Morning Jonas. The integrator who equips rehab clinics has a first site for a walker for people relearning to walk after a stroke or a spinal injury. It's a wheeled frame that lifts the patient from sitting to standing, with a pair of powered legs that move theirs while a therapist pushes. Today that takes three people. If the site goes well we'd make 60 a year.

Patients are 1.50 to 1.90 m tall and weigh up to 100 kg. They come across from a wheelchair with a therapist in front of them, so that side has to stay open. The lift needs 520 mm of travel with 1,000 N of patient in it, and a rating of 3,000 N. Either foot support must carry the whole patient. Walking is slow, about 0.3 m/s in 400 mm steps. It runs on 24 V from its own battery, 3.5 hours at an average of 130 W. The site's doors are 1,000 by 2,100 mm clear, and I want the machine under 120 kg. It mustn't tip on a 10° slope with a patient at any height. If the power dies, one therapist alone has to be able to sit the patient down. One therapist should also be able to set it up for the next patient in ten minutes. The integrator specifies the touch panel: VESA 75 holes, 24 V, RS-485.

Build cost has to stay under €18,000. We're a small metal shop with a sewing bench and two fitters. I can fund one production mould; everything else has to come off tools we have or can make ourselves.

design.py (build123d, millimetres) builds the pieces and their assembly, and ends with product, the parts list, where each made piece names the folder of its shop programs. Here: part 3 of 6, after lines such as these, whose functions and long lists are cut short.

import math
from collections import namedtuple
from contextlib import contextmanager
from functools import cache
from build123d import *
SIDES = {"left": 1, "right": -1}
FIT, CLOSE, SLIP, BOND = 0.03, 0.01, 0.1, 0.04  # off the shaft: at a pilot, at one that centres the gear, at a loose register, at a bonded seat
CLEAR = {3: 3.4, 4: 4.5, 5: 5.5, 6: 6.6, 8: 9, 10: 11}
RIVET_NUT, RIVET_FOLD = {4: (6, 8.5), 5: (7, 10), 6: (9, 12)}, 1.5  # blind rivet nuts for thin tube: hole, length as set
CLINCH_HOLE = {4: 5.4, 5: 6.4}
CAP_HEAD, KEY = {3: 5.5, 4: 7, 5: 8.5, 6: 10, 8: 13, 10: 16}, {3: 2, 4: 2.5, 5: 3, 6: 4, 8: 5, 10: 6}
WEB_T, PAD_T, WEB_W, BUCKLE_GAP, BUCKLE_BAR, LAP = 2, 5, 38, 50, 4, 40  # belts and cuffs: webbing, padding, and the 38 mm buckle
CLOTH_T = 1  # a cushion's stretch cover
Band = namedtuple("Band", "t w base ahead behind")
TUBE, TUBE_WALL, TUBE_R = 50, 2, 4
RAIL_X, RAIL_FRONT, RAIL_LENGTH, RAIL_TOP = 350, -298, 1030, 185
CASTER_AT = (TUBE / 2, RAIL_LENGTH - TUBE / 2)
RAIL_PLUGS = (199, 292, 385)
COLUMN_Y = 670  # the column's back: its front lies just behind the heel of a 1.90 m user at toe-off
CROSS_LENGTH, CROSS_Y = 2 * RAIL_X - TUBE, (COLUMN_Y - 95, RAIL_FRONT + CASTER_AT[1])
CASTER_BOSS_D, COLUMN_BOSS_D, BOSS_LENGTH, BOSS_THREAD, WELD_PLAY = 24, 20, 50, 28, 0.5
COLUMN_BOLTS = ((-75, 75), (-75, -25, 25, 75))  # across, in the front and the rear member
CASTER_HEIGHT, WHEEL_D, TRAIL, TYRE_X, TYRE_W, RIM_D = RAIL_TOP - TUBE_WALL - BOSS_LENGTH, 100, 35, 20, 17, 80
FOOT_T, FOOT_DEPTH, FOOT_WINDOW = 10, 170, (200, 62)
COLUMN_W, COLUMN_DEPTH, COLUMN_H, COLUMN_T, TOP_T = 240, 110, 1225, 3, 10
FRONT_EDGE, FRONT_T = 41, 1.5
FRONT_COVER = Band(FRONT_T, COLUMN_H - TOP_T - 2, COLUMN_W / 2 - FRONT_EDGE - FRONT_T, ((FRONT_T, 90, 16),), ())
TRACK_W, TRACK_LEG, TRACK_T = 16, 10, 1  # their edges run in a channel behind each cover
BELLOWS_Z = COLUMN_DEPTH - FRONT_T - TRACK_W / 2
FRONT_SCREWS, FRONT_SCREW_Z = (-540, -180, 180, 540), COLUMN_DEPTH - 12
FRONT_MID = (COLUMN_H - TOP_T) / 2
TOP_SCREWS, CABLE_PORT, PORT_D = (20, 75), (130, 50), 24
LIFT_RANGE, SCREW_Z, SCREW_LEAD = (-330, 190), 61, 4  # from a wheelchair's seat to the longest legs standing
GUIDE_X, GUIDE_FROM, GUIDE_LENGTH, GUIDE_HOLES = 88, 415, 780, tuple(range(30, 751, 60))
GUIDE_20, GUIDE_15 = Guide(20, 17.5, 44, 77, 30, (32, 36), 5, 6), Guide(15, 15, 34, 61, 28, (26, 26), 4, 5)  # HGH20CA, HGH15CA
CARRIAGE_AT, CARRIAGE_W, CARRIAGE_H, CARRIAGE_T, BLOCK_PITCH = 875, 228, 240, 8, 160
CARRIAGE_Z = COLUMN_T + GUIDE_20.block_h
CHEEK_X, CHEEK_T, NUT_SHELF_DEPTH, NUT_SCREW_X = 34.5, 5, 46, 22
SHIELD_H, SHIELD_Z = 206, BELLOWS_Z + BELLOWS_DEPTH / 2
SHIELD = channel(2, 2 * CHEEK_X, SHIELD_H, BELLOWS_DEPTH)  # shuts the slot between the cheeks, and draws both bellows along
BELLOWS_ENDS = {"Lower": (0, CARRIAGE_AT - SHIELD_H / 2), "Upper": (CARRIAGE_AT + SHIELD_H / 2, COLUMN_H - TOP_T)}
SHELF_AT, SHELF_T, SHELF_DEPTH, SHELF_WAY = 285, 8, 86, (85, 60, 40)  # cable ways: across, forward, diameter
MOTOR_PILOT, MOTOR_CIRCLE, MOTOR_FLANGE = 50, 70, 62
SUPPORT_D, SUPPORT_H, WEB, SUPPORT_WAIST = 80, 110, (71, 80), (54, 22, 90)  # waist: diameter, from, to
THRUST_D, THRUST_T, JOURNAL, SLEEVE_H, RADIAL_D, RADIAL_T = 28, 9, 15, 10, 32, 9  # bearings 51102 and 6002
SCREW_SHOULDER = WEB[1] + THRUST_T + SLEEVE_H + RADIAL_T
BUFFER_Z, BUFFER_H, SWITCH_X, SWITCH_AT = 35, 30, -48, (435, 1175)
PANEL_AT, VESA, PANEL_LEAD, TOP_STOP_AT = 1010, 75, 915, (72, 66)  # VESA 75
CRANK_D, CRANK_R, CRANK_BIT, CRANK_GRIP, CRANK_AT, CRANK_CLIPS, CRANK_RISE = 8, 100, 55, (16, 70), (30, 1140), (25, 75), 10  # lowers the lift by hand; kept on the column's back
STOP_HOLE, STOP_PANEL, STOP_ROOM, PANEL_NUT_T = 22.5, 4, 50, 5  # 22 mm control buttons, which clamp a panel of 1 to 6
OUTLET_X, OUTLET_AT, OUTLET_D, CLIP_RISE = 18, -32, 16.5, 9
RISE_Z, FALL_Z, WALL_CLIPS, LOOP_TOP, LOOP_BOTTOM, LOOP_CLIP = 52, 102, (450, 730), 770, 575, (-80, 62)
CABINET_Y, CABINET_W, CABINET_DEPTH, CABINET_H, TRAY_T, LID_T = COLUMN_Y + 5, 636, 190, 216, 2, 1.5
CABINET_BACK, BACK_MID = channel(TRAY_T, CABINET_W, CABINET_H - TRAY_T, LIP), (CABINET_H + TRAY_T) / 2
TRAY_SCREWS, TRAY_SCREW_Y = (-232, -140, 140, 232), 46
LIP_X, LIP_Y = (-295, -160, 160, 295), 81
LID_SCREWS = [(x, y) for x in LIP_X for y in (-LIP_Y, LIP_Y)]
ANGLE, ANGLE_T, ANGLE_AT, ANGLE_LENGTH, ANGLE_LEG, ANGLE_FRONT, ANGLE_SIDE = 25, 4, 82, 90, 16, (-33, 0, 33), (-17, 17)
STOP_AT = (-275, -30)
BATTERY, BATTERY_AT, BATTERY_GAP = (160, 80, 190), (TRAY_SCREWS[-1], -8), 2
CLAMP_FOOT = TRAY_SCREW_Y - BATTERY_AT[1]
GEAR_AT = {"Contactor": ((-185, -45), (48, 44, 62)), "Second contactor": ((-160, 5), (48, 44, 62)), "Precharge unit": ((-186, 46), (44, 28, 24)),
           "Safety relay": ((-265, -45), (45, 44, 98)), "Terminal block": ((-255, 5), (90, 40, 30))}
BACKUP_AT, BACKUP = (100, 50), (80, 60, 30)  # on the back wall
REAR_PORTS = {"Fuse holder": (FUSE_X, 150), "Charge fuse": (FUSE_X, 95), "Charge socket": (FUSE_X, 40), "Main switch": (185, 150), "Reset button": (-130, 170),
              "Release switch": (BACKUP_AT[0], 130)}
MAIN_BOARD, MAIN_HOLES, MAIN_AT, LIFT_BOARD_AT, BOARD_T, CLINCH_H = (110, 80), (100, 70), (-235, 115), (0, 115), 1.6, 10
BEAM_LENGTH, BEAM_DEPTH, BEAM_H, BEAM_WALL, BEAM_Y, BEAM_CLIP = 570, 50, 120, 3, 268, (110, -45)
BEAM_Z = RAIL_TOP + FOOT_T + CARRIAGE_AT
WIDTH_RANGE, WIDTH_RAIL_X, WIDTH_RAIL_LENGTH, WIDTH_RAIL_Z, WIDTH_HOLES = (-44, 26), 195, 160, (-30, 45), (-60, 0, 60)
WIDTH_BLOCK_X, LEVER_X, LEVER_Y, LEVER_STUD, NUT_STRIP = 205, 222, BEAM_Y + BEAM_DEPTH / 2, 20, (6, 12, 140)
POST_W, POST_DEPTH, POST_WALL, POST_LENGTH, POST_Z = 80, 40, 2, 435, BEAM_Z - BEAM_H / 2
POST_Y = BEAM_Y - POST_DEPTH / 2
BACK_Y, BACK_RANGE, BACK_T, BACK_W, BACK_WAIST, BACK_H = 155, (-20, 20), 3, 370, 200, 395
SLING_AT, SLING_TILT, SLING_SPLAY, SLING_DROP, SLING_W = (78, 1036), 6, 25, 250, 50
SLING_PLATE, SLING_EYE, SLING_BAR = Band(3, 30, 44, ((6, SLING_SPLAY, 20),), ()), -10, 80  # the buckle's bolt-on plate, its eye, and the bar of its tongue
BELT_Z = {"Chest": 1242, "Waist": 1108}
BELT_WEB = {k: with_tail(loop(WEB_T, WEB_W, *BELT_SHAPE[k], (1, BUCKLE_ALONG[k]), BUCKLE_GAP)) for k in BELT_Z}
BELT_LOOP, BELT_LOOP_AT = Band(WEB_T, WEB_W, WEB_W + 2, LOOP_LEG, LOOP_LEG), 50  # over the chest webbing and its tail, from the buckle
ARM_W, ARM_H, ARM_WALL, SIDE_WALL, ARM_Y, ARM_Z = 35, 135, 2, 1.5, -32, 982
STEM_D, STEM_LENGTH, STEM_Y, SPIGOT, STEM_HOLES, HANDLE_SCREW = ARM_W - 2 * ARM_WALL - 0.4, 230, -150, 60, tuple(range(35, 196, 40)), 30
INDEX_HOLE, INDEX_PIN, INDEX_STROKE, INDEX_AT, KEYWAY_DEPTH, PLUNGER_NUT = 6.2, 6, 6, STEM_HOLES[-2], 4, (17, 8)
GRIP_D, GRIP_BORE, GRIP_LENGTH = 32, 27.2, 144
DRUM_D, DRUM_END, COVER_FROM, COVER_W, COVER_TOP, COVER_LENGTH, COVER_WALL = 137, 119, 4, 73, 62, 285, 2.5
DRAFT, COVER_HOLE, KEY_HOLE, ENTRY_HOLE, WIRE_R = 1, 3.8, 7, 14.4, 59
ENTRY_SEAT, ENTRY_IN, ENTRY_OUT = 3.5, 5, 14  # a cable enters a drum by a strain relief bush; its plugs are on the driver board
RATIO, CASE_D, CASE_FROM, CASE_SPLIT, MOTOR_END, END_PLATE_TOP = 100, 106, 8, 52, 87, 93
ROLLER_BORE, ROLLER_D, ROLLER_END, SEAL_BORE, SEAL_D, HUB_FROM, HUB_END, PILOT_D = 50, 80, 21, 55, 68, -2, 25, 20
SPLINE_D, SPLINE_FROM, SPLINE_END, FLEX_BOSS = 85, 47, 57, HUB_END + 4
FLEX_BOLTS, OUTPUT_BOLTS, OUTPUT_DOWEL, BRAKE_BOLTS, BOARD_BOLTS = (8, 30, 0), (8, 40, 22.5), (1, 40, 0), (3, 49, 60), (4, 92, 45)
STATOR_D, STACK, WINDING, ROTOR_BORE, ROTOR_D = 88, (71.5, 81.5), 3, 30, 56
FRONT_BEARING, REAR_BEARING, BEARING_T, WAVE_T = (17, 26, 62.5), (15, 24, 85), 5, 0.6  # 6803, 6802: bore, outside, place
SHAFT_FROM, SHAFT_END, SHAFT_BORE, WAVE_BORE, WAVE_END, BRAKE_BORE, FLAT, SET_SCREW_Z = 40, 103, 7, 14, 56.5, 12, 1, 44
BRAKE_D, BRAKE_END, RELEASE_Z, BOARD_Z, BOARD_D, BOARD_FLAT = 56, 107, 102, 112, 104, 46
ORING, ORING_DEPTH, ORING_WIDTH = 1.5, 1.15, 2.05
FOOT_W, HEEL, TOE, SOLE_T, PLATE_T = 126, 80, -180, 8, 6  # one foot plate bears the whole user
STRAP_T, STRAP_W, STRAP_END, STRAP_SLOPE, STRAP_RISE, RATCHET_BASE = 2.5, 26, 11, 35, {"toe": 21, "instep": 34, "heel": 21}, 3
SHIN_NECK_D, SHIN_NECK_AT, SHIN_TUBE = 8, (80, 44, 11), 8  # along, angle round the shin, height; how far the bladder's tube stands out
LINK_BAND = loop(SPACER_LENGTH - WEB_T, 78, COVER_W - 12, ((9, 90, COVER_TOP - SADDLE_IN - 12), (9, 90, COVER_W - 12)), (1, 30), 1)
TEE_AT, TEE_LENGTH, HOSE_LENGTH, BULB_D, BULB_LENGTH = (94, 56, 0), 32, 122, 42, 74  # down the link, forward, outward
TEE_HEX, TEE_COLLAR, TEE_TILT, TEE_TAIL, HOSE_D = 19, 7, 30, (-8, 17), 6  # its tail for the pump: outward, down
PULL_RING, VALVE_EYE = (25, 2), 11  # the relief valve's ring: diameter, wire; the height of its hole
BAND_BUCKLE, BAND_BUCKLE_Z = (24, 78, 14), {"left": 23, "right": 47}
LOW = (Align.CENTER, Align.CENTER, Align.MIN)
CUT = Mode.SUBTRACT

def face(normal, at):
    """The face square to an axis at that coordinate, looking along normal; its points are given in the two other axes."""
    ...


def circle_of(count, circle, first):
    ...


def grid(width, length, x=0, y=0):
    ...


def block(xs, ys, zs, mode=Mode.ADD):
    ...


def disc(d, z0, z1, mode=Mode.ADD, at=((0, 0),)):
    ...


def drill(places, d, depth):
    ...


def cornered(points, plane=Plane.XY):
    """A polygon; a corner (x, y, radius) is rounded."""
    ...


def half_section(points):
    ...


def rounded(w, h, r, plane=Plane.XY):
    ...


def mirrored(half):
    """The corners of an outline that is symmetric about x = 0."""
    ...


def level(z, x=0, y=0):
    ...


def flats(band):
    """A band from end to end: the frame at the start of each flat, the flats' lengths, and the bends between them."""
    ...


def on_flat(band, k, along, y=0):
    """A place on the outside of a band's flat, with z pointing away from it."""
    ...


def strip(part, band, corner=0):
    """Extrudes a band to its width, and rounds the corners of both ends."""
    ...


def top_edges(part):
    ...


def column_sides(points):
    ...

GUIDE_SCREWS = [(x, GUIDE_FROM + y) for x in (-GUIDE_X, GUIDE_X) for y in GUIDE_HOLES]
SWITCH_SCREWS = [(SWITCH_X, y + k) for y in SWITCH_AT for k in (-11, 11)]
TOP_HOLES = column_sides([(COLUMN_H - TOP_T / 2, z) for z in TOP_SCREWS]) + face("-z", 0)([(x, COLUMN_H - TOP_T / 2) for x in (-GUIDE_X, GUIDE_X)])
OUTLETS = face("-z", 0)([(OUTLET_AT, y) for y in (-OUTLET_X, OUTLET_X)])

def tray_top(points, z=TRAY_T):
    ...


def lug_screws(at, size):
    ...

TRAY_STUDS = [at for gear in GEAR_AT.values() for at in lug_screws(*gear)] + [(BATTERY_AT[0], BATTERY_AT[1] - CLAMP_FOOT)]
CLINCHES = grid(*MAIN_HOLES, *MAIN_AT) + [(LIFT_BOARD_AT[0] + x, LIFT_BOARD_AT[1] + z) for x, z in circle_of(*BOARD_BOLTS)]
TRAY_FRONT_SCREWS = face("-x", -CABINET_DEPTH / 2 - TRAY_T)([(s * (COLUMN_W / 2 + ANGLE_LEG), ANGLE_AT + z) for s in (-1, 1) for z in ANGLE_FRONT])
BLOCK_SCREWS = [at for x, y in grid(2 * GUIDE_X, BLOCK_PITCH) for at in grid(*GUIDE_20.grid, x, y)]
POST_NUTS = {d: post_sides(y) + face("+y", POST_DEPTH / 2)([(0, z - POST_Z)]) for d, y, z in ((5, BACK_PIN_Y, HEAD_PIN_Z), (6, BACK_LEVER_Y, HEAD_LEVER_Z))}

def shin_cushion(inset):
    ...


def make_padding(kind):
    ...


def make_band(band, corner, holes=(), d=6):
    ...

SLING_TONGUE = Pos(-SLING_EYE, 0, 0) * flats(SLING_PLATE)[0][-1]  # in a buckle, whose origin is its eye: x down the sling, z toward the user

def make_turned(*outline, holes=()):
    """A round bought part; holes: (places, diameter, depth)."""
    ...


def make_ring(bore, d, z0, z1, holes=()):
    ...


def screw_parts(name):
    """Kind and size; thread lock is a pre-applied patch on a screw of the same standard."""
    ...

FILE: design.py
def make_screw(name):
    kind, size = screw_parts(name)
    d, length = map(int, size.split("x"))
    head = {"Cap screw": [(d / 2, 0), (CAP_HEAD[d] / 2, 0), (CAP_HEAD[d] / 2, d, d / 10), (0, d)],
            "Button screw": [(d / 2, 0), (min(0.95 * d, 0.875 * d + 0.4), 0), (0.8 * d, 0.28 * d), (0.4 * d, 0.55 * d), (0, 0.55 * d)],
            "Countersunk screw": [(d / 2, -0.62 * d), (1.12 * d, 0), (0, 0)], "Set screw": [(d / 2, 0), (0, 0)]}[kind]
    with BuildPart() as p:
        revolve(half_section([(0, -length), (d / 2, -length, d / 10), *head]), Axis.Z)
        with BuildSketch(level(head[-1][1])):
            RegularPolygon(KEY[d] / 2, 6, major_radius=False)
        extrude(amount=-0.35 * d, mode=CUT)
    return p.part


def make_lock_nut(d):
    across, flats_high, height = {4: (7, 3.2, 5), 8: (13, 6.8, 9.2)}[d]
    with BuildPart() as p:
        with BuildSketch():
            RegularPolygon(across / 2, 6, major_radius=False)
        extrude(amount=flats_high)
        disc(0.9 * across, 0, height)
        disc(d, 0, height, CUT)
    return p.part


def make_dome_nut():
    with BuildPart() as p:
        with BuildSketch():
            RegularPolygon(3.5, 6, major_radius=False)
        extrude(amount=3.2)
        revolve(cornered([(0, 0), (3.3, 0), (3.3, 8, 3), (0, 8)], Plane.XZ), Axis.Z)
        disc(4, 0, 4.8, CUT)
    return p.part


def make_rivet_nut(d, wall):
    """As set: its small head is flush, and its shank has folded out behind the wall."""
    (hole, length), fold = RIVET_NUT[d], -wall - RIVET_FOLD
    return make_turned((d / 2, -length), (hole / 2, -length, 0.3), (hole / 2, fold), (hole / 2 + 1, fold), (hole / 2 + 1, -wall), (hole / 2, -wall), (hole / 2, 0),
                       (d / 2 + 0.3, 0), (d / 2 + 0.3, fold), (d / 2, fold))


def make_clinch_nut(d, body):
    return make_turned((d / 2, -0.9), (CLINCH_HOLE[d] / 2, -0.9), (CLINCH_HOLE[d] / 2, 0), (body / 2, 0), (body / 2, 2), (d / 2, 2))


def make_grommet(bore, d, wall=COLUMN_T):
    """A lip on each side of the wall."""
    return make_turned((bore / 2, -wall - 2), (d / 2, -wall - 2), (d / 2 + 0.8, -wall), (d / 2, -wall), (d / 2, 0), (d / 2 + 2.5, 0), (d / 2 + 2.5, 2), (bore / 2, 2))


def make_dowel(d, length):
    """Hardened, and ground to m6."""
    return make_turned((0, 0), (d / 2 + 0.006, 0, 0.4), (d / 2 + 0.006, length, 0.4), (0, length))


def make_o_ring(bore):
    with BuildPart() as p:
        Torus((bore + ORING) / 2, ORING / 2)
    return p.part


def make_tube_cap(w, h, wall, r=TUBE_R):
    with BuildPart() as p:
        extrude(rounded(w, h, r), 3)
        fillet(top_edges(p), 1.2)
        extrude(rounded(w - 2 * wall, h - 2 * wall, r - wall + 0.5), -12)
        extrude(rounded(w - 2 * wall - 4, h - 2 * wall - 4, 2), -12, mode=CUT)
    return p.part


def make_plug(d, head, high, deep):
    return make_turned((0, -deep), (d / 2, -deep, 0.5), (d / 2, 0), (head / 2, 0), (head / 2, high, high * 0.4), (0, high))


def make_hole_plug(d, head, high, wall):
    """Hollow, with a barb that springs out behind the wall."""
    r = d / 2
    return make_turned((0, 0), (r - 0.8, 0), (r - 0.8, -wall - 3), (r - 0.3, -wall - 3), (r + 0.35, -wall - 0.1), (r - 0.05, -wall - 0.1), (r - 0.05, 0), (head / 2, 0),
                       (head / 2, high, high * 0.4), (0, high))


def make_caster_stem():
    return make_turned((0, -45), (7, -45), (7, -10), (24, -10), (24, 0, 3), (6, 0), (6, 22, 0.8), (0, 22))


AXLE = Pos(0, TRAIL, WHEEL_D / 2 - CASTER_HEIGHT) * Rot(0, 90, 0)


def make_caster_body():
    with BuildPart() as p:
        revolve(cornered([(0, -10.3), (24, -10.3), (24, -30, 30), (17, -104, 10), (0, -104)], Plane.XZ), Axis.Z)
        with Locations(AXLE):
            Cylinder(WHEEL_D / 2 - 3, 2 * TYRE_X - 4)
        block((-TYRE_X + 2, TYRE_X - 2), (0, 55), (-70, -18))
        with Locations(*[AXLE * Pos(0, 0, s * (TYRE_X + 9)) for s in (-1, 1)]):
            Cylinder(WHEEL_D / 2 + 2, 20, mode=CUT)
        drill([AXLE * Pos(0, 0, TYRE_X)], 10.2, 2 * TYRE_X)
        disc(14.2, -45.2, 0, CUT)
    return p.part


def make_caster_pedal():
    with BuildPart() as p:
        extrude(cornered([(55, -28), (100, -34, 2), (102, -28, 2), (75, -20, 10), (55, -19)], Plane.YZ), 17, both=True)
    return p.part


def make_caster_wheels():
    side = [(5, TYRE_X), (RIM_D / 2, TYRE_X), (RIM_D / 2, TYRE_X + TYRE_W), (RIM_D / 2 - 10, TYRE_X + TYRE_W + 2), (0, TYRE_X + TYRE_W + 3)]
    return make_turned(*[(r, -z) for r, z in side[::-1]], *side)


def make_caster_tyre():
    with BuildPart() as p:
        revolve(cornered([(RIM_D / 2, -TYRE_W / 2), (WHEEL_D / 2, -TYRE_W / 2, 4), (WHEEL_D / 2, TYRE_W / 2, 4), (RIM_D / 2, TYRE_W / 2)], Plane.XZ), Axis.Z)
    return p.part


def rail_section(guide, gap):
    half = [(guide.w / 2 + gap, 0), (guide.w / 2 + gap, 4), (guide.w / 2 - 2 + gap, 6), (guide.w / 2 - 2 + gap, guide.h - 7),
            (guide.w / 2 + gap, guide.h - 5 - gap), (guide.w / 2 + gap, guide.h + gap)]
    return cornered(half + [(-x, z) for x, z in half[::-1]], Plane.XZ)


def make_lift_rail():
    with BuildPart() as p:
        extrude(rail_section(GUIDE_20, 0), GUIDE_LENGTH, dir=(0, 1, 0))
        drill(face("-z", 0)([(0, y) for y in GUIDE_HOLES]), 6, 10)
    return p.part


def make_width_rail():
    with BuildPart() as p:
        extrude(rail_section(GUIDE_15, 0), WIDTH_RAIL_LENGTH / 2, both=True)
        for d, depth in ((CLEAR[4], GUIDE_15.h), (7.5, 5.3)):
            drill(face("+z", GUIDE_15.h)([(0, y) for y in WIDTH_HOLES]), d, depth)
    return p.part


def make_guide_block(guide):
    with BuildPart() as p:
        block((-guide.block_w / 2, guide.block_w / 2), (-guide.block_l / 2, guide.block_l / 2), (4.5, guide.block_h))
        extrude(rail_section(guide, 0.05), guide.block_l, both=True, mode=CUT)
        drill(face("+z", guide.block_h)(grid(*guide.grid)), guide.thread, guide.depth)
    return p.part


def make_lift_motor():
    with BuildPart() as p:
        revolve(half_section([(0, -215), (22, -215, 2), (22, -192), (28, -192), (28, -165), (26, -165), (26, -162), (28, -162), (28, -75), (26, -75), (26, -72), (28, -72), (28, 0), (MOTOR_PILOT / 2, 0),
                              (MOTOR_PILOT / 2, 3), (7.1, 3), (7.1, -20), (0, -20)]), Axis.Z)
        extrude(rounded(MOTOR_FLANGE, MOTOR_FLANGE, 5), -8)
        disc(14.2, -20, 0, CUT)
        drill(face("+z", 0)(circle_of(4, MOTOR_CIRCLE, 45)), CLEAR[5], 8)
    return p.part


def make_motor_shaft():
    with BuildPart() as p:
        disc(14, -19.9, 32)
        block((6, 8), (-7, 7), (8, 32), CUT)
    return p.part


def make_coupling():
    with BuildPart() as p:
        revolve(half_section([(0, 4), (16, 4, 1), (16, 22), (14.5, 22), (14.5, 30), (16, 30), (16, 48, 1), (0, 48)]), Axis.Z)
        for d, z0, z1 in ((14, 4, 24.5), (12, 27.5, 48)):
            disc(d, z0, z1, CUT)
            block((d / 2 - 1, d / 2 + 1), (-5, 5), (z0, z1))
    return p.part


LOCK_NUT_Z, SCREW_TOP = WEB[0] - THRUST_T, COLUMN_H - SHELF_AT


def make_lift_screw():
    with BuildPart() as p:
        revolve(half_section([(0, 28), (6, 28, 0.5), (6, 51), (JOURNAL / 2, 51, 0.7), (JOURNAL / 2, SCREW_SHOULDER), (10, SCREW_SHOULDER), (10, SCREW_TOP - 14, 2),
                              (5.98, SCREW_TOP - 14), (5.98, SCREW_TOP + 2, 1), (0, SCREW_TOP + 2)]), Axis.Z)
        block((5, 8), (-7, 7), (28, 50), CUT)
        with BuildSketch(level(SCREW_TOP + 2)):
            RegularPolygon(KEY[10] / 2, 6, major_radius=False)  # for a key, to lower the user by hand
        extrude(amount=-8, mode=CUT)
    return p.part


def make_lift_nut():
    with BuildPart() as p:
        extrude(rounded(58, 34, 10), -10)
        disc(27.5, -42, 18)
        disc(20.1, -42, 18, CUT)
        drill(face("+z", 0)([(-NUT_SCREW_X, 0), (NUT_SCREW_X, 0)]), 6, 10)
    return p.part


def make_thrust_washer(turning):
    """One side of a thrust ball bearing, with half of its balls."""
    bore, d = (JOURNAL, THRUST_D - 0.6) if turning else (JOURNAL + 1, THRUST_D)
    return make_ring(bore, d, *((THRUST_T / 2, THRUST_T) if turning else (0, THRUST_T / 2)))


def make_box(size, holes=(), lugs=False):
    """A boxed electrical part; lugs: with a screw lug at each end."""
    with BuildPart() as p:
        extrude(rounded(*size[:2], 3), size[2])
        fillet(top_edges(p), 2)
        if lugs:
            extrude(rounded(size[0] + 24, 14, 3), 4)
            drill(face("+z", 4)([(s * (size[0] / 2 + 6), 0) for s in (-1, 1)]), CLEAR[4], 4)
        for hole in holes:
            drill(*hole)
    return p.part


def make_touch_panel():
    with BuildPart() as p:
        extrude(rounded(100, 100, 8), 6)
        extrude(rounded(200, 140, 8, level(6)), 24)
        extrude(rounded(156, 90, 1, level(30)), -1, mode=CUT)
        drill(face("-z", 0)(grid(VESA, VESA)), 4, 9)
    return p.part


def make_stop_collar():
    return make_turned((0, -26), (11, -26), (11, 0), (30, 0), (30, 3, 1), (17, 3), (15, 14), (7, 14), (7, 4), (0, 4))


def make_stop_head():
    with BuildPart() as p:
        revolve(cornered([(0, 4), (7, 4), (7, 19), (18, 19), (18, 28, 5), (0, 31)], Plane.XZ), Axis.Z)
    return p.part


def make_stop_contacts():
    with BuildPart() as p:
        extrude(rounded(30, 38, 3), -40)
        disc(22, -26, 0, CUT)
    return p.part


def make_panel_part(head, high, deep):
    """A switch or socket that goes through a 22 mm hole from outside, face at z = 0."""
    return make_turned((0, -deep), (10, -deep), (10, -12), (11, -12), (11, 0), (head / 2, 0), (head / 2, 3, 1), (head / 3, 3), (head / 3, high, 1), (0, high))


def make_cable_bush():
    """Split, so that it goes round the cable behind the plugs; it grips the sheath as it snaps into its hole."""
    r = ENTRY_HOLE / 2
    return make_turned((4.1, -ENTRY_IN), (r - 0.3, -ENTRY_IN), (r + 0.5, -ENTRY_SEAT - 0.1), (r - 0.05, -ENTRY_SEAT - 0.1), (r - 0.05, 0), (9, 0), (9, 2), (7, 2), (6, ENTRY_OUT), (4.1, ENTRY_OUT))


def make_crank():
    """Its arm lies along x, and its bit points to -y."""
    with BuildPart() as p:
        with BuildLine() as path:
            FilletPolyline((0, 10 - CRANK_BIT), (0, 0), (CRANK_R, 0), (CRANK_R, 15), radius=CRANK_D)
        with BuildSketch(Plane.XZ.offset(CRANK_BIT - 10)):
            Circle(CRANK_D / 2)
        sweep(path=path.line)
        with BuildSketch(Plane.XZ.offset(CRANK_BIT - 10)):
            RegularPolygon(KEY[10] / 2, 6, major_radius=False)
        extrude(amount=10)
        with Locations(Pos(CRANK_R, 12, 0) * Rot(-90, 0, 0)):
            Cylinder(CRANK_GRIP[0] / 2, CRANK_GRIP[1], align=LOW)
    return p.part


def make_crank_clip():
    with BuildPart() as p:
        extrude(rounded(16, 24, 2), CRANK_RISE - CRANK_D / 2 - 1)
        with BuildSketch(Plane.YZ), Locations((0, CRANK_RISE)):
            Circle(CRANK_D / 2 + 1.5)
            Circle(CRANK_D / 2, mode=CUT)
            Rectangle(CRANK_D - 1, CRANK_D, align=(Align.CENTER, Align.MIN), mode=CUT)
        extrude(amount=5, both=True)
    return p.part


def make_cable_clip():
    with BuildPart() as p:
        extrude(rounded(10, 24, 2), CLIP_RISE - 4.2)
        with BuildSketch(Plane.XZ), Locations((0, CLIP_RISE)):
            Circle(5.6)
            Circle(4.2, mode=CUT)
        extrude(amount=3, both=True)
    return p.part


def make_standoff():
    with BuildPart() as p:
        with BuildSketch():
            RegularPolygon(2.75, 6, major_radius=False)
        extrude(amount=BOARD_Z - END_PLATE_TOP)
        disc(3, -5, 0)
        drill(face("+z", BOARD_Z - END_PLATE_TOP)([(0, 0)]), 3, 8)
    return p.part


def make_clamp_lever():
    with BuildPart() as p:
        revolve(half_section([(0, -LEVER_STUD), (3, -LEVER_STUD, 0.6), (3, 0), (8, 0), (8, 8), (7, 22, 2), (0, 22)]), Axis.Z)
        extrude(cornered([(0, 13), (44, 22, 2), (44, 27, 2), (0, 21)], Plane.XZ), 4, both=True)
    return p.part


def make_weld_nut():
    with BuildPart() as p:
        with BuildSketch():
            RegularPolygon(PLUNGER_NUT[0] / 2, 6, major_radius=False)
        extrude(amount=PLUNGER_NUT[1])
        disc(10, 0, PLUNGER_NUT[1], CUT)
    return p.part


def make_plunger_body():
    with BuildPart() as p:
        with BuildSketch():
            RegularPolygon(6, 6, major_radius=False)
        extrude(amount=12)
        disc(10, -PLUNGER_NUT[1] - 1, 0)
        disc(INDEX_PIN + 0.05, -PLUNGER_NUT[1] - 1, 12, CUT)
        disc(8.2, 1, 3 + INDEX_STROKE, CUT)
    return p.part


def make_plunger_pin():
    """With its knob, and the collar that ends its stroke."""
    tip = STEM_D / 2 - KEYWAY_DEPTH + 0.5 - INDEX_STROKE - ARM_W / 2 - PLUNGER_NUT[1]
    r = INDEX_PIN / 2
    return make_turned((0, tip), (r, tip, 0.5), (r, 1), (4, 1), (4, 3), (r, 3), (r, 12.2), (6, 12.2), (6, 19), (11, 22), (11, 28, 2), (0, 28))


def make_grip():
    with BuildPart() as p:
        revolve(cornered([(GRIP_BORE / 2, 8 - GRIP_LENGTH), (GRIP_D / 2, 8 - GRIP_LENGTH), (GRIP_D / 2, 8, 11), (0, 8), (0, 0), (GRIP_BORE / 2, 0)], Plane.XZ), Axis.Z)
    return p.part


def make_buckle():
    """Side-release buckle, shut. The webbing is sewn to one bar, and pulled round the other, which grips it."""
    with BuildPart() as p:
        extrude(rounded(32, 46, 4, level(-WEB_T)), 10)
        fillet(top_edges(p), 2.5)
        extrude(rounded(BUCKLE_GAP + 2 * BUCKLE_BAR, 44, 2), BUCKLE_BAR)
        for s in (-1, 1):
            block((s * 18, s * BUCKLE_GAP / 2), (-WEB_W / 2 - 0.5, WEB_W / 2 + 0.5), (0, BUCKLE_BAR), CUT)
            with Locations((s * BUCKLE_GAP / 2, 0, BUCKLE_BAR / 2)):
                Cylinder(BUCKLE_BAR / 2 - 0.05, WEB_W + 2, rotation=(90, 0, 0))
            disc(20, 4.5, 9, CUT, at=[(2, s * 26)])
        block((-10, -9), (-24, 24), (5, 9), CUT)
    return p.part


def make_sling_buckle():
    """Push-button buckle on a bolt-on plate, shut. Its tongue has a round bar for a sewn eye."""
    tongue = Plane(SLING_TONGUE)
    with BuildPart() as p:
        add(Pos(-SLING_EYE, 0, 0) * make_band(SLING_PLATE, 12, [(SLING_EYE, 0)], CLEAR[8]))
        extrude(rounded(52, 46, 8, tongue.shift_origin(tongue.from_local_coords((32, 0))).offset(-7)), 18)
        extrude(cornered([(x, s * y, 4) for s in (-1, 1) for x, y in ((50, 16), (66, 31), (SLING_BAR + 4, 31))[::-s]], tongue), BUCKLE_BAR, dir=tongue.z_dir)
        with Locations(SLING_TONGUE * Pos(SLING_BAR, 0, BUCKLE_BAR / 2)):
            Box(BUCKLE_BAR + 2 * (WEB_T + 0.3), SLING_W + 1, BUCKLE_BAR, mode=CUT)
            Cylinder(BUCKLE_BAR / 2, SLING_W + 2, rotation=(90, 0, 0))
    return p.part


def make_slider(length, width, t):
    """A three-bar slide for webbing."""
    with BuildPart() as p:
        extrude(rounded(width, length, 4), t)
        for s in (-1, 1):
            extrude(rounded(width / 2 - 4.5, length - 6, 1, level(0, x=s * (width / 4 - 0.75))), t, mode=CUT)
    return p.part


ARCH = ((20, 90 - STRAP_SLOPE, 26), (30, STRAP_SLOPE))
ARCH_TOP = FOOT_W - 2 * (ARCH[0][0] * (1 - math.sin(math.radians(STRAP_SLOPE))) + ARCH[0][2] * math.cos(math.radians(STRAP_SLOPE)) + ARCH[1][0] * math.sin(math.radians(STRAP_SLOPE)))


def ladder(kind):
    """A foot strap: up from the inner tab, over the shoe, and out through the ratchet."""
    return Band(STRAP_T, STRAP_W, STRAP_END + STRAP_RISE[kind], (ARCH[0], (*ARCH[1], ARCH_TOP), (*ARCH[1], 104)), ())


def make_foot_strap(kind):
    band = ladder(kind)
    with BuildPart() as p:
        strip(p, band, 8)
        drill(face("+z", STRAP_T)([(STRAP_END - band.base / 2, 0)]), CLEAR[4], STRAP_T)
        with BuildSketch(*[on_flat(band, -1, x) for x in range(6, 94, 7)]):
            Rectangle(3, 14)
        extrude(amount=-STRAP_T, mode=CUT)
    return p.part


def ratchet_band(kind):
    drop = (STRAP_T + RATCHET_BASE) / math.cos(math.radians(STRAP_SLOPE))
    return Band(STRAP_T, STRAP_W, ladder(kind).base - drop, (ARCH[0],), ())


def make_ratchet_strap(kind):
    band = ratchet_band(kind)
    return make_band(band, 5, [(STRAP_END - band.base / 2, 0)], CLEAR[4])


def make_ratchet():
    with BuildPart() as p:
        extrude(cornered([(-12, 0), (12, 0), (12, 13, 4), (-2, 14, 5), (-12, 9, 3)], Plane.XZ), STRAP_W / 2 + 2, both=True)
        block((-13, 13), (-STRAP_W / 2 - 0.1, STRAP_W / 2 + 0.1), (RATCHET_BASE, RATCHET_BASE + STRAP_T), CUT)
        block((-4, 1), (-STRAP_W / 2, STRAP_W / 2), (9, 15), CUT)
    return p.part


def barb(d, z0, z1):
    """A hose tail from its root z0 to its tip z1; its ridge stretches a hose of bore d."""
    way = math.copysign(1, z1 - z0)
    revolve(half_section([(0, z0), (d / 2, z0), (d / 2, z1 - 4 * way), (d / 2 + 0.5, z1 - 4 * way), (d / 2, z1), (0, z1)]), Axis.Z)


TEE_AXIS = Rot(-90 - TEE_TILT, 0, 0)  # z along the tee's body, toward the bladder's hose


def make_air_tee():
    """z points down the hanging hose and y outward; the cross bore takes the relief valve in front, and a plug behind."""
    end, tail = TEE_LENGTH / 2, Pos(0, *TEE_TAIL)
    with BuildPart() as body:
        with BuildSketch():
            RegularPolygon(TEE_HEX / 2, 6, major_radius=False, rotation=30)
        extrude(amount=end, both=True)
        revolve(half_section([(0, -end), (0.6 * TEE_HEX, -end, 2.2), (0.6 * TEE_HEX, end, 2.2), (0, end)]), Axis.Z, mode=Mode.INTERSECT)
        disc(14, end, end + TEE_COLLAR)
    with BuildPart() as spigot:
        disc(10, -12, 0)
        barb(4, 0, 10)
    with BuildPart() as p:
        add([TEE_AXIS * body.part, tail * spigot.part])
        drill([TEE_AXIS * Pos(0, 0, end + TEE_COLLAR)], HOSE_D, 14)
        drill([TEE_AXIS * Pos(0, 0, end)], 4, TEE_LENGTH - 3)
        drill([tail * Pos(0, 0, 10)], 2.5, 22)
        drill(face("+x", TEE_HEX / 2)([(0, 0)]), HOSE_D, TEE_HEX)
    return p.part


def make_tee_plug():
    """z points from the tee to the tab that is sewn on, and x down."""
    stalk = TEE_AT[1] - TEE_HEX / 2 - COVER_W / 2 - LINK_BAND.t
    with BuildPart() as p:
        disc(HOSE_D, -7, 0)
        disc(12, 0, stalk)
        extrude(rounded(40, 20, 5, level(stalk, x=12)), -2)
    return p.part


def make_relief_valve():
    outline = (0, -7), (HOSE_D / 2, -7), (HOSE_D / 2, 0), (5.4, 0), (5.4, 7, 1), (2.5, 7), (2.5, VALVE_EYE + 3, 0.5), (0, VALVE_EYE + 3)
    return make_turned(*outline, holes=[(face("+x", 2.5)([(0, VALVE_EYE)]), PULL_RING[1] + 0.6, 5), (face("-z", -7)([(0, 0)]), 3, 10)])


def make_pull_ring():
    with BuildPart() as p:
        Torus(PULL_RING[0] / 2, PULL_RING[1] / 2)
    return p.part


def make_band_buckle():
    """Two rollers between two cheeks, on a sew-on frame."""
    w, length, high = BAND_BUCKLE
    with BuildPart() as p:
        add(make_slider(length, w, 2))
        for s in (-1, 1):
            extrude(cornered(mirrored([(w / 2 - 2, 0), (w / 2, high, 4)]), Plane.XZ.offset(s * (length / 2 - 3))), 1.5, both=True)
        with Locations(*[Pos(s * w / 4, 0, high - 5) * Rot(90, 0, 0) for s in (-1, 1)]):
            Cylinder(3.5, length - 12)
            Cylinder(2, length + 2)
    return p.part


def make_bulb():
    with BuildPart() as p:
        for inset, mode in ((0, Mode.ADD), (2.5, CUT)):
            with BuildSketch(Plane.XZ):
                with Locations((0, BULB_LENGTH / 2 + 3)):
                    Ellipse(BULB_D / 2 - inset, BULB_LENGTH / 2 - 3 - inset)
                split(bisect_by=Plane.YZ)
            revolve(axis=Axis.Z, mode=mode)
        disc(13, 0, 9)
        disc(8, BULB_LENGTH - 2, BULB_LENGTH + 5)
        disc(6, 0, 12, CUT)
    return p.part


def make_bulb_valve():
    with BuildPart() as p:
        revolve(half_section([(0, 0), (5, 0, 1), (5, 18, 1), (0, 18)]), Axis.Z)
        barb(4, 0, -10)
        barb(6, 18, 26)
        with Locations(Pos(0, 4, 8) * Rot(-90, 0, 0)):
            Cylinder(4.5, 7, align=LOW)
        disc(2.4, -10, 26, CUT)
    return p.part


def make_bladder():
    """As pumped up in its cover."""
    with BuildPart() as p:
        add(make_padding("Shin"))
        add(shin_cushion(2 * CLOTH_T), mode=CUT)
        disc(HOSE_D, -SHIN_TUBE, CLOTH_T)
        disc(4, -SHIN_TUBE, 2 * CLOTH_T, CUT)
    return p.part


def make_flexspline():
    return make_turned((PILOT_D / 2, HUB_END), (20, HUB_END), (20, HUB_END + 1), (31.3, HUB_END + 1, 1), (31.3, WAVE_END), (30.5, WAVE_END), (30.5, HUB_END + 1.8, 0.6), (20, HUB_END + 1.8),
                       (20, FLEX_BOSS), (PILOT_D / 2, FLEX_BOSS), holes=[(face("+z", FLEX_BOSS)(circle_of(*FLEX_BOLTS)), CLEAR[6], FLEX_BOSS - HUB_END)])


def make_wave_generator():
    return make_turned((WAVE_BORE / 2, SHAFT_FROM), (13, SHAFT_FROM), (13, 48), (30.4, 48, 0.5), (30.4, WAVE_END), (WAVE_BORE / 2, WAVE_END), holes=[(face("+x", 13)([(0, SET_SCREW_Z)]), 4, 8)])


def make_roller_ring(outer):
    """A ring of the crossed roller bearing; the rollers are drawn as a V-shaped ridge on the inner one."""
    mid, gap = (CASE_FROM + ROLLER_END) / 2, 0.05 if outer else -0.05
    track = [(31.5 + gap, CASE_FROM), (31.5 + gap, mid - 3), (34.5 + gap, mid), (31.5 + gap, mid + 3), (31.5 + gap, ROLLER_END)]
    seat = ROLLER_D / 2 if outer else ROLLER_BORE / 2
    return make_turned(*track, (seat, ROLLER_END, 0.5), (seat, CASE_FROM, 0.5))


def make_stator():
    r, bore = STATOR_D / 2 - BOND / 2, ROTOR_D / 2 + 0.5
    return make_turned((bore, STACK[0]), (bore + 2, STACK[0]), (bore + 2, STACK[0] - WINDING, 1.5), (r - 2, STACK[0] - WINDING, 1.5), (r - 2, STACK[0]), (r, STACK[0]), (r, STACK[1]),
                       (r - 2, STACK[1]), (r - 2, STACK[1] + WINDING, 1.5), (bore + 2, STACK[1] + WINDING, 1.5), (bore + 2, STACK[1]), (bore, STACK[1]))


def make_brake():
    top = face("+z", BRAKE_END)(circle_of(*BRAKE_BOLTS))
    with BuildPart() as p:
        revolve(half_section([(11, END_PLATE_TOP), (BRAKE_D / 2, END_PLATE_TOP), (BRAKE_D / 2, BRAKE_END, 0.5), (9.5, BRAKE_END), (9.5, END_PLATE_TOP + 3.6), (20.5, END_PLATE_TOP + 3.6),
                              (20.5, END_PLATE_TOP + 1.4), (11, END_PLATE_TOP + 1.4)]), Axis.Z)
        block((BRAKE_D / 2 - 2, BRAKE_D / 2 + 6), (-4, 4), (RELEASE_Z - 1, RELEASE_Z + 1))  # service release, above the heads of the tie bolts
        drill(top, CLEAR[3], BRAKE_END - END_PLATE_TOP)
        drill(top, 6, 3.2)
    return p.part


def make_brake_disc():
    with BuildPart() as p:
        disc(18, END_PLATE_TOP + 0.5, END_PLATE_TOP + 9)
        disc(40, END_PLATE_TOP + 1.5, END_PLATE_TOP + 3.5)
        disc(BRAKE_BORE, END_PLATE_TOP, BRAKE_END, CUT)
        block((BRAKE_BORE / 2 - FLAT + 0.02, 7), (-4, 4), (END_PLATE_TOP + 0.5, END_PLATE_TOP + 9))
    return p.part


def make_ball_ring(bearing, outer):
    bore, d = bearing[:2]
    split_at, width = bore + 0.32 * (d - bore), RADIAL_T if d == RADIAL_D else BEARING_T
    return make_ring(split_at + 0.5, d, 0, width) if outer else make_ring(bore, split_at, 0, width)


def make_flanged_bush(bore, d, length, flange, t):
    return make_turned((bore / 2, -length), (d / 2, -length, 0.3), (d / 2, 0), (flange / 2, 0), (flange / 2, t), (bore / 2, t))


def make_gland():
    return make_turned((4.2, -8), (8, -8), (8, 0), (10.5, 0), (10.5, 25, 3), (4.2, 25))


# Putting it together, in order. Each step places copies, gives them to a body and says which way they come in.
PLACES, BODIES, JOINS, STEPS = {}, {"frame": []}, [], [[]]
UP, DOWN, FRONT, REAR = (0, 0, 1), (0, 0, -1), (0, -1, 0), (0, 1, 0)
FLIP = Rot(180, 0, 0)


def xyz(v):
    return [round(c, 4) for c in Vector(v)]


def along(place, v=UP):
    """A direction in a place's own axes, in the product's."""
    return xyz((place * Pos(v)).position - place.position)


def note(name, body, place):
    PLACES.setdefault(name, []).append(place)
    copy = f"{name}-{len(PLACES[name])}"
    BODIES.setdefault(body, []).append(copy)
    return copy


def step(copies, way, travel, **more):
    how = more if "path" in more or "in_place" in more else {"from": xyz(way), "travel": travel, **more}
    STEPS[-1].append({"put": copies, **how})


def join(a, b, kind):
    JOINS.append([a, b, kind])


def fit(name, body, place, way=1, travel=150, to=None, **more):
    """One copy. way: a direction, or 1 or -1 along the piece's own z. to: (copy, kind of join)."""
    copy = note(name, body, place)
    step([copy], along(place, (0, 0, way)) if way in (1, -1) else way, travel, **more)
    if to:
        join(copy, *to)
    return copy


def fit_unit(parts, way, travel=150, **more):
    """The parts (name, body, place) of one bought unit, in one step."""
    copies = [note(*part) for part in parts]
    step(copies, way, travel, **more)
    return copies


def fit_all(name, body, at, places, travel=40, then=()):
    """Screws and the like, each along its own z; those that come the same way share a step. then: the rest of their way out."""
    ways = {}
    for place in places:
        ways.setdefault(tuple(along(at * place)), []).append(note(name, body, at * place))
    for way, copies in ways.items():
        step(copies, way, travel, **({"path": [xyz(Vector(way) * travel), *then]} if then else {}))
    return [copy for copies in ways.values() for copy in copies]


@contextmanager
def aside(name, way=UP, travel=300, **more):
    """What is fitted inside is built on the bench, and then goes in as one."""
    STEPS.append([])
    yield
    steps = STEPS.pop()
    STEPS[-1].append({"group": name, "steps": steps})
    step(["@" + name], way, travel, **more)


def spot(origin, x_dir, z_dir):
    return Plane(origin, x_dir=x_dir, z_dir=z_dir).location


HERE = Location()
IN_COLUMN = Pos(0, COLUMN_Y, RAIL_TOP + FOOT_T) * Rot(90, 0, 0)
IN_CABINET = Pos(0, CABINET_Y, RAIL_TOP)
ON_SHELF = Pos(0, COLUMN_Y - SCREW_Z, RAIL_TOP + FOOT_T + SHELF_AT)
IN_BEAM = spot((0, LEVER_Y, BEAM_Z), REAR, (1, 0, 0))
CASTERS = [Pos(s * RAIL_X, RAIL_FRONT + y, CASTER_HEIGHT) for s in SIDES.values() for y in CASTER_AT]


def across_column(height):
    return Pos(0, COLUMN_Y, RAIL_TOP + FOOT_T + height) * Rot(0, 0, 180)


def build_base():
    middle = RAIL_TOP - TUBE / 2
    rails = [Pos(s * RAIL_X, RAIL_FRONT, middle) * Rot(-90, 0, 0) for s in SIDES.values()]
    members = [fit(name, "frame", spot((0, y, middle), REAR, (1, 0, 0)), UP) for name, y in zip(("Front member", "Rear member"), CROSS_Y)]
    for member, xs, y in zip(members, COLUMN_BOLTS, CROSS_Y):
        for x in xs:
            fit("Column boss", "frame", Pos(x, y, CASTER_HEIGHT), DOWN, to=(member, "weld"))  # MIG, as all welds
    for k, (at, s) in enumerate(zip(rails, SIDES.values())):
        rail = fit("Base rail", "frame", at, (s, 0, 0))
        for member in members:
            join(rail, member, "weld")
        for caster in CASTERS[2 * k:2 * k + 2]:
            fit("Caster boss", "frame", caster * Pos(0, 0, BOSS_LENGTH) * FLIP, DOWN, to=(rail, "weld"))
    for k, at in enumerate(rails, 1):
        for end in (FLIP, Pos(0, 0, RAIL_LENGTH)):
            fit("Rail cap", "frame", at * end, to=(f"Base rail-{k}", "press"))
        for place in face("-y", -TUBE / 2)([(0, z) for z in RAIL_PLUGS]):
            fit("Rail plug", "frame", at * place, to=(f"Base rail-{k}", "snap"))
    for x in TRAY_SCREWS:
        fit("Base rivet nut M4", "frame", Pos(x, CABINET_Y + TRAY_SCREW_Y, RAIL_TOP), to=(members[1], "crimp"))
    for k, at in enumerate(CASTERS, 1):  # the stems are screwed in with thread lock
        fork, wheel = f"caster {k}", f"wheel {k}"
        fit_unit([("Caster stem", "frame", at), ("Caster body", fork, at), ("Caster pedal", fork, at), ("Caster wheels", wheel, at * AXLE),
                  *[("Caster tyre", wheel, at * AXLE * Pos(0, 0, s * (TYRE_X + TYRE_W / 2))) for s in (-1, 1)]], DOWN)


def fit_stop_button(at, thickness):
    fit_unit([("Stop collar", "frame", at), ("Stop button", "frame", at)], UP)
    fit("Panel nut", "frame", at * Pos(0, 0, -thickness) * FLIP)
    fit("Stop contacts", "frame", at * Pos(0, 0, -thickness - PANEL_NUT_T), DOWN)

def build_column():
    with aside("column"):
        foot = fit("Column foot", "frame", across_column(-FOOT_T))
        column = fit("Column", "frame", IN_COLUMN, UP, to=(foot, "weld"))
        fit("Motor shelf", "frame", across_column(SHELF_AT - SHELF_T), FRONT, to=(column, "weld"))
    for xs, y, out in zip(COLUMN_BOLTS, CROSS_Y, (-100, 100)):
        fit_all("Cap screw M10x35", "frame", HERE, face("+z", RAIL_TOP + FOOT_T)([(x, y) for x in xs]), then=[[0, out, 0]])
    for place in column_sides([CABLE_PORT]):
        fit("Grommet", "frame", IN_COLUMN * place, to=(column, "snap"))
    fit("Panel grommet", "frame", IN_COLUMN * Pos(0, PANEL_LEAD, 0) * FLIP, to=(column, "snap"))
    for x in (-GUIDE_X, GUIDE_X):
        blocks = [("Lift block", "carriage", IN_COLUMN * Pos(x, CARRIAGE_AT + y, COLUMN_T)) for y in (-BLOCK_PITCH / 2, BLOCK_PITCH / 2)]
        fit_unit([("Lift rail", "frame", IN_COLUMN * Pos(x, GUIDE_FROM, COLUMN_T)), *blocks], FRONT)
    fit_all("Thread lock button screw M6x10", "frame", IN_COLUMN, face("-z", 0)(GUIDE_SCREWS))
    for y in SWITCH_AT:
        fit("End switch", "frame", IN_COLUMN * Pos(SWITCH_X, y, COLUMN_T))
    fit_all("Thread lock button screw M4x10", "frame", IN_COLUMN, face("-z", 0)(SWITCH_SCREWS))
    fit("Touch panel", "frame", IN_COLUMN * Pos(0, PANEL_AT, 0) * FLIP)
    fit_all("Button screw M4x10", "frame", IN_COLUMN, face("+z", COLUMN_T)(grid(VESA, VESA, y=PANEL_AT)))
    with aside("lift screw", UP, 1000):
        fit("Screw housing", "frame", ON_SHELF)
        thrust = lambda at: fit_unit([("Thrust housing washer", "frame", at), ("Thrust shaft washer", "screw", at)], along(at))
        thrust(ON_SHELF * Pos(0, 0, WEB[1]))
        fit("Thrust sleeve", "screw", ON_SHELF * Pos(0, 0, WEB[1] + THRUST_T))
        at = ON_SHELF * Pos(0, 0, SCREW_SHOULDER - RADIAL_T)
        fit_unit([("Screw bearing outer ring", "frame", at), ("Screw bearing inner ring", "screw", at)], UP)
        screw, _ = fit_unit([("Lift screw", "screw", ON_SHELF), ("Lift nut", "carriage", ON_SHELF * Pos(0, 0, CARRIAGE_AT - SHELF_AT))], UP)
        thrust(ON_SHELF * Pos(0, 0, WEB[0]) * FLIP)
        fit("Bearing lock nut", "screw", ON_SHELF * Pos(0, 0, LOCK_NUT_Z) * FLIP)
        coupling = fit("Coupling", "screw", ON_SHELF, DOWN, to=(screw, "clamp"))
        fit("Lift buffer", "frame", ON_SHELF * Pos(0, SCREW_Z - BUFFER_Z, SUPPORT_H))
    under = ON_SHELF * Pos(0, 0, -SHELF_T)
    _, shaft = fit_unit([("Lift motor", "frame", under), ("Lift motor shaft", "screw", under)], DOWN, path=[[0, 0, -45], [0, -200, 0]])
    join(shaft, coupling, "clamp")
    for x, y in circle_of(4, MOTOR_CIRCLE, 45):
        fit_all("Cap screw M5x25", "frame", under, face("-z", -8)([(x, y)]), 30, [xyz((x, 0, 0)), [0, -150, 0]])


def build_carriage():
    plate_at = IN_COLUMN * Pos(0, CARRIAGE_AT, CARRIAGE_Z)
    shield_at = IN_COLUMN * spot((0, CARRIAGE_AT, SHIELD_Z), (0, 1, 0), DOWN)
    face_y, post_at = COLUMN_Y - CARRIAGE_Z - CARRIAGE_T, Pos(0, POST_Y, POST_Z)
    with aside("carriage", UP, 800):
        plate = fit("Carriage plate", "carriage", plate_at)
        shelf = fit("Nut shelf", "carriage", Pos(0, face_y, BEAM_Z) * Rot(0, 0, 180), FRONT, to=(plate, "weld"))
        cheeks = [fit("Cheek", "carriage", spot((s * (CHEEK_X + CHEEK_T / 2), face_y, BEAM_Z), FRONT, (1, 0, 0)), (s, 0, 0), to=(plate, "weld")) for s in (-1, 1)]
        shield = fit("Shield", "carriage", shield_at, FRONT)
        beam = fit("Pelvis beam", "carriage", IN_BEAM, FRONT)
        for cheek in cheeks:
            for other in (shelf, shield, beam):
                join(cheek, other, "weld")
        post = fit("Back post", "carriage", post_at, FRONT, to=(beam, "weld"))
        for s in SIDES.values():
            fit("Beam rivet nut M6", "carriage", Pos(s * LEVER_X, LEVER_Y, POST_Z) * FLIP, to=(beam, "crimp"))
        for d, places in POST_NUTS.items():
            for place in places:
                fit(f"Post rivet nut M{d}", "carriage", post_at * place, travel=60, to=(post, "crimp"))
    fit_all("Washer M5", "carriage", plate_at, face("+z", CARRIAGE_T)(BLOCK_SCREWS))
    fit_all("Thread lock button screw M5x14", "carriage", plate_at, face("+z", CARRIAGE_T + 1)(BLOCK_SCREWS))
    fit_all("Thread lock cap screw M6x16", "carriage", ON_SHELF, face("+z", CARRIAGE_AT - SHELF_AT + CARRIAGE_T)([(-NUT_SCREW_X, 0), (NUT_SCREW_X, 0)]))
    fit_all("Cable gland", "carriage", shield_at, OUTLETS)
    fit_all("Gland nut", "carriage", shield_at, [at * Pos(0, 0, -SHIELD.t) * FLIP for at in OUTLETS], 14, [[0, 0, -150], [0, -100, 0]])
    for s in SIDES.values():
        fit("Cable clip", "carriage", spot((s * BEAM_CLIP[0], BEAM_Y + BEAM_DEPTH, BEAM_Z + BEAM_CLIP[1]), UP, REAR), travel=60, to=(beam, "glue"))
        cheek_clip = spot((s * CHEEK_X, CARRIAGE_AT + LOOP_CLIP[0], LOOP_CLIP[1]), UP, (-s, 0, 0))
        fit("Cable clip", "carriage", IN_COLUMN * cheek_clip, path=[[-s * 5, 0, 0], [0, 0, -100], [0, -150, 0]], to=(cheeks[s > 0], "glue"))
        for y, z in (*[(y, RISE_Z) for y in WALL_CLIPS], (WALL_CLIPS[-1], FALL_Z)):
            wall_clip = spot((s * (COLUMN_W / 2 - COLUMN_T), y, z), UP, (-s, 0, 0))
            fit("Cable clip", "frame", IN_COLUMN * wall_clip, path=[[-s * 20, 0, 0], [0, -150, 0]], to=("Column-1", "glue"))
    for end in (Pos(0, 0, POST_LENGTH), FLIP):
        fit("Post cap", "carriage", post_at * end, to=(post, "press"))


def close_column():
    at = across_column(COLUMN_H - TOP_T)
    with aside("column top"):
        top = fit("Column top", "frame", at)
        fit("Screw bush", "frame", at * Pos(0, SCREW_Z, TOP_T), to=(top, "press"))
        fit("Lift buffer", "frame", at * Pos(0, BUFFER_Z, 0) * FLIP)
        fit_stop_button(at * Pos(*TOP_STOP_AT, TOP_T), STOP_PANEL)
    fit_all("Thread lock button screw M4x12", "frame", IN_COLUMN, TOP_HOLES)
    for kind, plate in (("Lower", "Column foot-1"), ("Upper", top)):  # the end folds are bonded on with acrylic tape
        cloth = fit(f"{kind} bellows", "frame", IN_COLUMN * spot((0, BELLOWS_ENDS[kind][0], BELLOWS_Z), UP, (0, 1, 0)), FRONT, 100, to=(plate, "glue"))
        join(cloth, "Shield-1", "glue")
    crank_at = IN_COLUMN * Pos(*CRANK_AT, 0) * Rot(0, 180, 0)
    clips = [fit("Crank clip", "frame", crank_at * Pos(x, 0, 0), to=("Column-1", "glue")) for x in CRANK_CLIPS]
    crank = fit("Crank", "frame", crank_at * Pos(0, 0, CRANK_RISE))
    for clip in clips:
        join(crank, clip, "snap")
    for side, s in SIDES.items():
        cover_at = IN_COLUMN * spot((s * (FRONT_EDGE + FRONT_COVER.base / 2), FRONT_MID, COLUMN_DEPTH), (s, 0, 0), DOWN)
        with aside(f"{side} front cover", path=[[s * TRACK_LEG, 0, 0], [0, -40, 0], [s * 200, 0, 0]]):
            cover = fit("Front cover", "frame", cover_at)
            fit("Bellows track", "frame", IN_COLUMN * spot((s * (FRONT_EDGE + TRACK_LEG), FRONT_MID, BELLOWS_Z), UP, (0, -s, 0)), REAR, to=(cover, "glue"))
        fit_all("Thread lock button screw M3x5", "frame", cover_at, [on_flat(FRONT_COVER, -1, COLUMN_DEPTH - FRONT_SCREW_Z - 2 * FRONT_T, y) for y in FRONT_SCREWS])


def build_cabinet():
    at, floor = IN_CABINET * Pos(0, TRAY_T, 0) * Rot(0, 0, 90), IN_CABINET * Pos(0, 0, TRAY_T)
    inside = lambda x, z, y: IN_CABINET * Pos(x, CABINET_DEPTH / 2 - y, z) * Rot(90, 0, 0)
    with aside("cabinet tray", REAR):
        tray = fit("Cabinet tray", "frame", at)
        for x, y in TRAY_STUDS:
            fit("Clinch stud", "frame", IN_CABINET * Pos(x, y, 0), DOWN, to=(tray, "press"))
        for x in LIP_X:
            fit("Clinch nut M4", "frame", IN_CABINET * Pos(x, -LIP_Y, CABINET_H - TRAY_T) * FLIP, path=[[0, 0, -5], [0, 250, 0]], to=(tray, "press"))
        for name, (where, size) in GEAR_AT.items():
            fit(name, "frame", floor * Pos(*where), travel=250)
            fit_all("Lock nut M4", "frame", floor, face("+z", 4)(lug_screws(where, size)), 250)
    fit_all("Thread lock cap screw M4x12", "frame", at, tray_top([(x, TRAY_SCREW_Y) for x in TRAY_SCREWS[:-1]]), 250)
    for s in SIDES.values():
        corner = IN_CABINET * Pos(s * COLUMN_W / 2, TRAY_T - CABINET_DEPTH / 2, ANGLE_AT) * Rot(0, 90 - 90 * s, 0)
        fit("Cabinet angle", "frame", corner, path=[[s * 3, 30, 0], [0, 0, 250]])
        fit_all("Button screw M4x12", "frame", corner, face("+x", ANGLE_T)([(ANGLE_LEG, z) for z in ANGLE_SIDE]))
        fit_all("Lock nut M4", "frame", corner, face("-x", -COLUMN_T)([(ANGLE_LEG, z) for z in ANGLE_SIDE]), 20, [[0, -100, 0]])
    fit_all("Thread lock button screw M4x6", "frame", at, TRAY_FRONT_SCREWS)
    fit("Battery", "frame", floor * Pos(*BATTERY_AT), travel=250)
    fit("Battery pad", "frame", floor * Pos(*BATTERY_AT, BATTERY[2]), travel=250, to=("Battery clamp-1", "glue"))
    for fastener, turn, past_lip in (("Lock nut M4", 90, 20), ("Thread lock cap screw M4x12", -90, -20)):
        foot_at = floor * Pos(*BATTERY_AT) * Rot(0, 0, turn) * Pos(-CLAMP_FOOT, 0, 0)
        fit("Battery clamp", "frame", foot_at, path=[[0, 0, 200], [0, past_lip, 0], [0, 0, 100]])
        fit(fastener, "frame", foot_at * Pos(0, 0, TRAY_T), travel=250)
    with aside("cabinet back", REAR):
        back = fit("Cabinet back", "frame", IN_CABINET * spot((0, CABINET_DEPTH / 2, BACK_MID), UP, FRONT))
        for x, z in CLINCHES:
            fit("Clinch standoff", "frame", inside(x, z, 0), REAR, to=(back, "press"))
        for x, z in lug_screws(BACKUP_AT, BACKUP):
            fit("Clinch stud", "frame", inside(x, z, 0), REAR, to=(back, "press"))
        fit("Backup supply", "frame", inside(*BACKUP_AT, TRAY_T))
        fit_all("Lock nut M4", "frame", inside(0, 0, TRAY_T), face("+z", 4)(lug_screws(BACKUP_AT, BACKUP)))
        for place in face("+z", 2 * TRAY_T)([(x, LIP_Y) for x in LIP_X]) + face("-z", CABINET_H - TRAY_T)([(x, LIP_Y) for x in LIP_X]):
            fit("Clinch nut M4", "frame", IN_CABINET * place, path=[along(place, (0, 0, 5)), [0, -50, 0]], to=(back, "press"))
        for name, (x, z), holes in (("Main board", MAIN_AT, grid(*MAIN_HOLES)), ("Driver board", LIFT_BOARD_AT, circle_of(*BOARD_BOLTS))):
            fit(name, "frame", inside(x, z, CLINCH_H))
            fit_all("Button screw M3x8", "frame", inside(x, z, CLINCH_H), face("+z", BOARD_T)(holes), 60)
        for name, where in REAR_PORTS.items():
            fit(name, "frame", inside(*where, 0) * FLIP)
            fit("Panel nut", "frame", inside(*where, TRAY_T))
    fit_all("Thread lock button screw M4x6", "frame", IN_CABINET, face("-z", 0)([(x, LIP_Y) for x in LIP_X]))
    lid_at = IN_CABINET * Pos(0, 0, CABINET_H + LID_T) * FLIP
    with aside("lid", path=[[0, 0, 60], [0, 300, 0]]):
        fit("Cabinet lid", "frame", lid_at)
        fit_stop_button(IN_CABINET * Pos(*STOP_AT, CABINET_H + LID_T), LID_T)
    fit_all("Thread lock button screw M4x6", "frame", lid_at, face("-z", 0)(LID_SCREWS))


def fit_webbing(name, body, at, band, buckle_at=None, slide=True):
    """A buckle, the webbing that is reeved through it, and the slide that keeps its tail. Gives the webbing and the buckle."""
    buckle = fit("Buckle", body, at * (buckle_at or on_flat(band, 0, -BUCKLE_GAP / 2)))
    webbing = fit(name, body, at, in_place="threaded", to=(buckle, "sew"))
    if slide:
        fit("Webbing slide", body, at * flats(band)[0][-1] * Pos(LAP - 12, 0, WEB_T), travel=30, to=(webbing, "sew"))
    return webbing, buckle


def fit_clinch_nuts(body, sheet, at, places):
    for nut in fit_all("Clinch nut M5", body, at, places):
        join(nut, sheet, "press")


def fit_cushion(kind, body, at, backing):
    """The cover is drawn over the foam and its hem glued down; then the cushion goes on its backing: (copy, kind of join)."""
    with aside(f"cushion on {backing[0]}", along(at), 150):
        foam = fit(f"{kind} pad", body, at)
        cover = fit(f"{kind} pad cover", body, at, in_place="wound", to=(foam, "glue"))
    join(cover, *backing)


def fit_belt(kind):
    at, chest = Pos(0, BACK_Y, BELT_Z[kind]) * Rot(90, 0, 180), kind == "Chest"
    webbing, _ = fit_webbing(f"{kind} webbing", "backrest", at, BELT_WEB[kind], slide=chest)  # the waist's tail is tucked in behind the side pad
    belt = fit(f"{kind} belt", "backrest", at * Pos(0, 0, WEB_T), UP, to=(webbing, "sew"))
    if chest:
        over_tail = at * flats(BELT_WEB[kind])[0][-2] * Pos(BELT_LOOP_AT, 0, 2 * WEB_T)
        fit("Belt loop", "backrest", over_tail * Rot(180, 0, 90), FRONT, to=(belt, "sew"))
    return belt
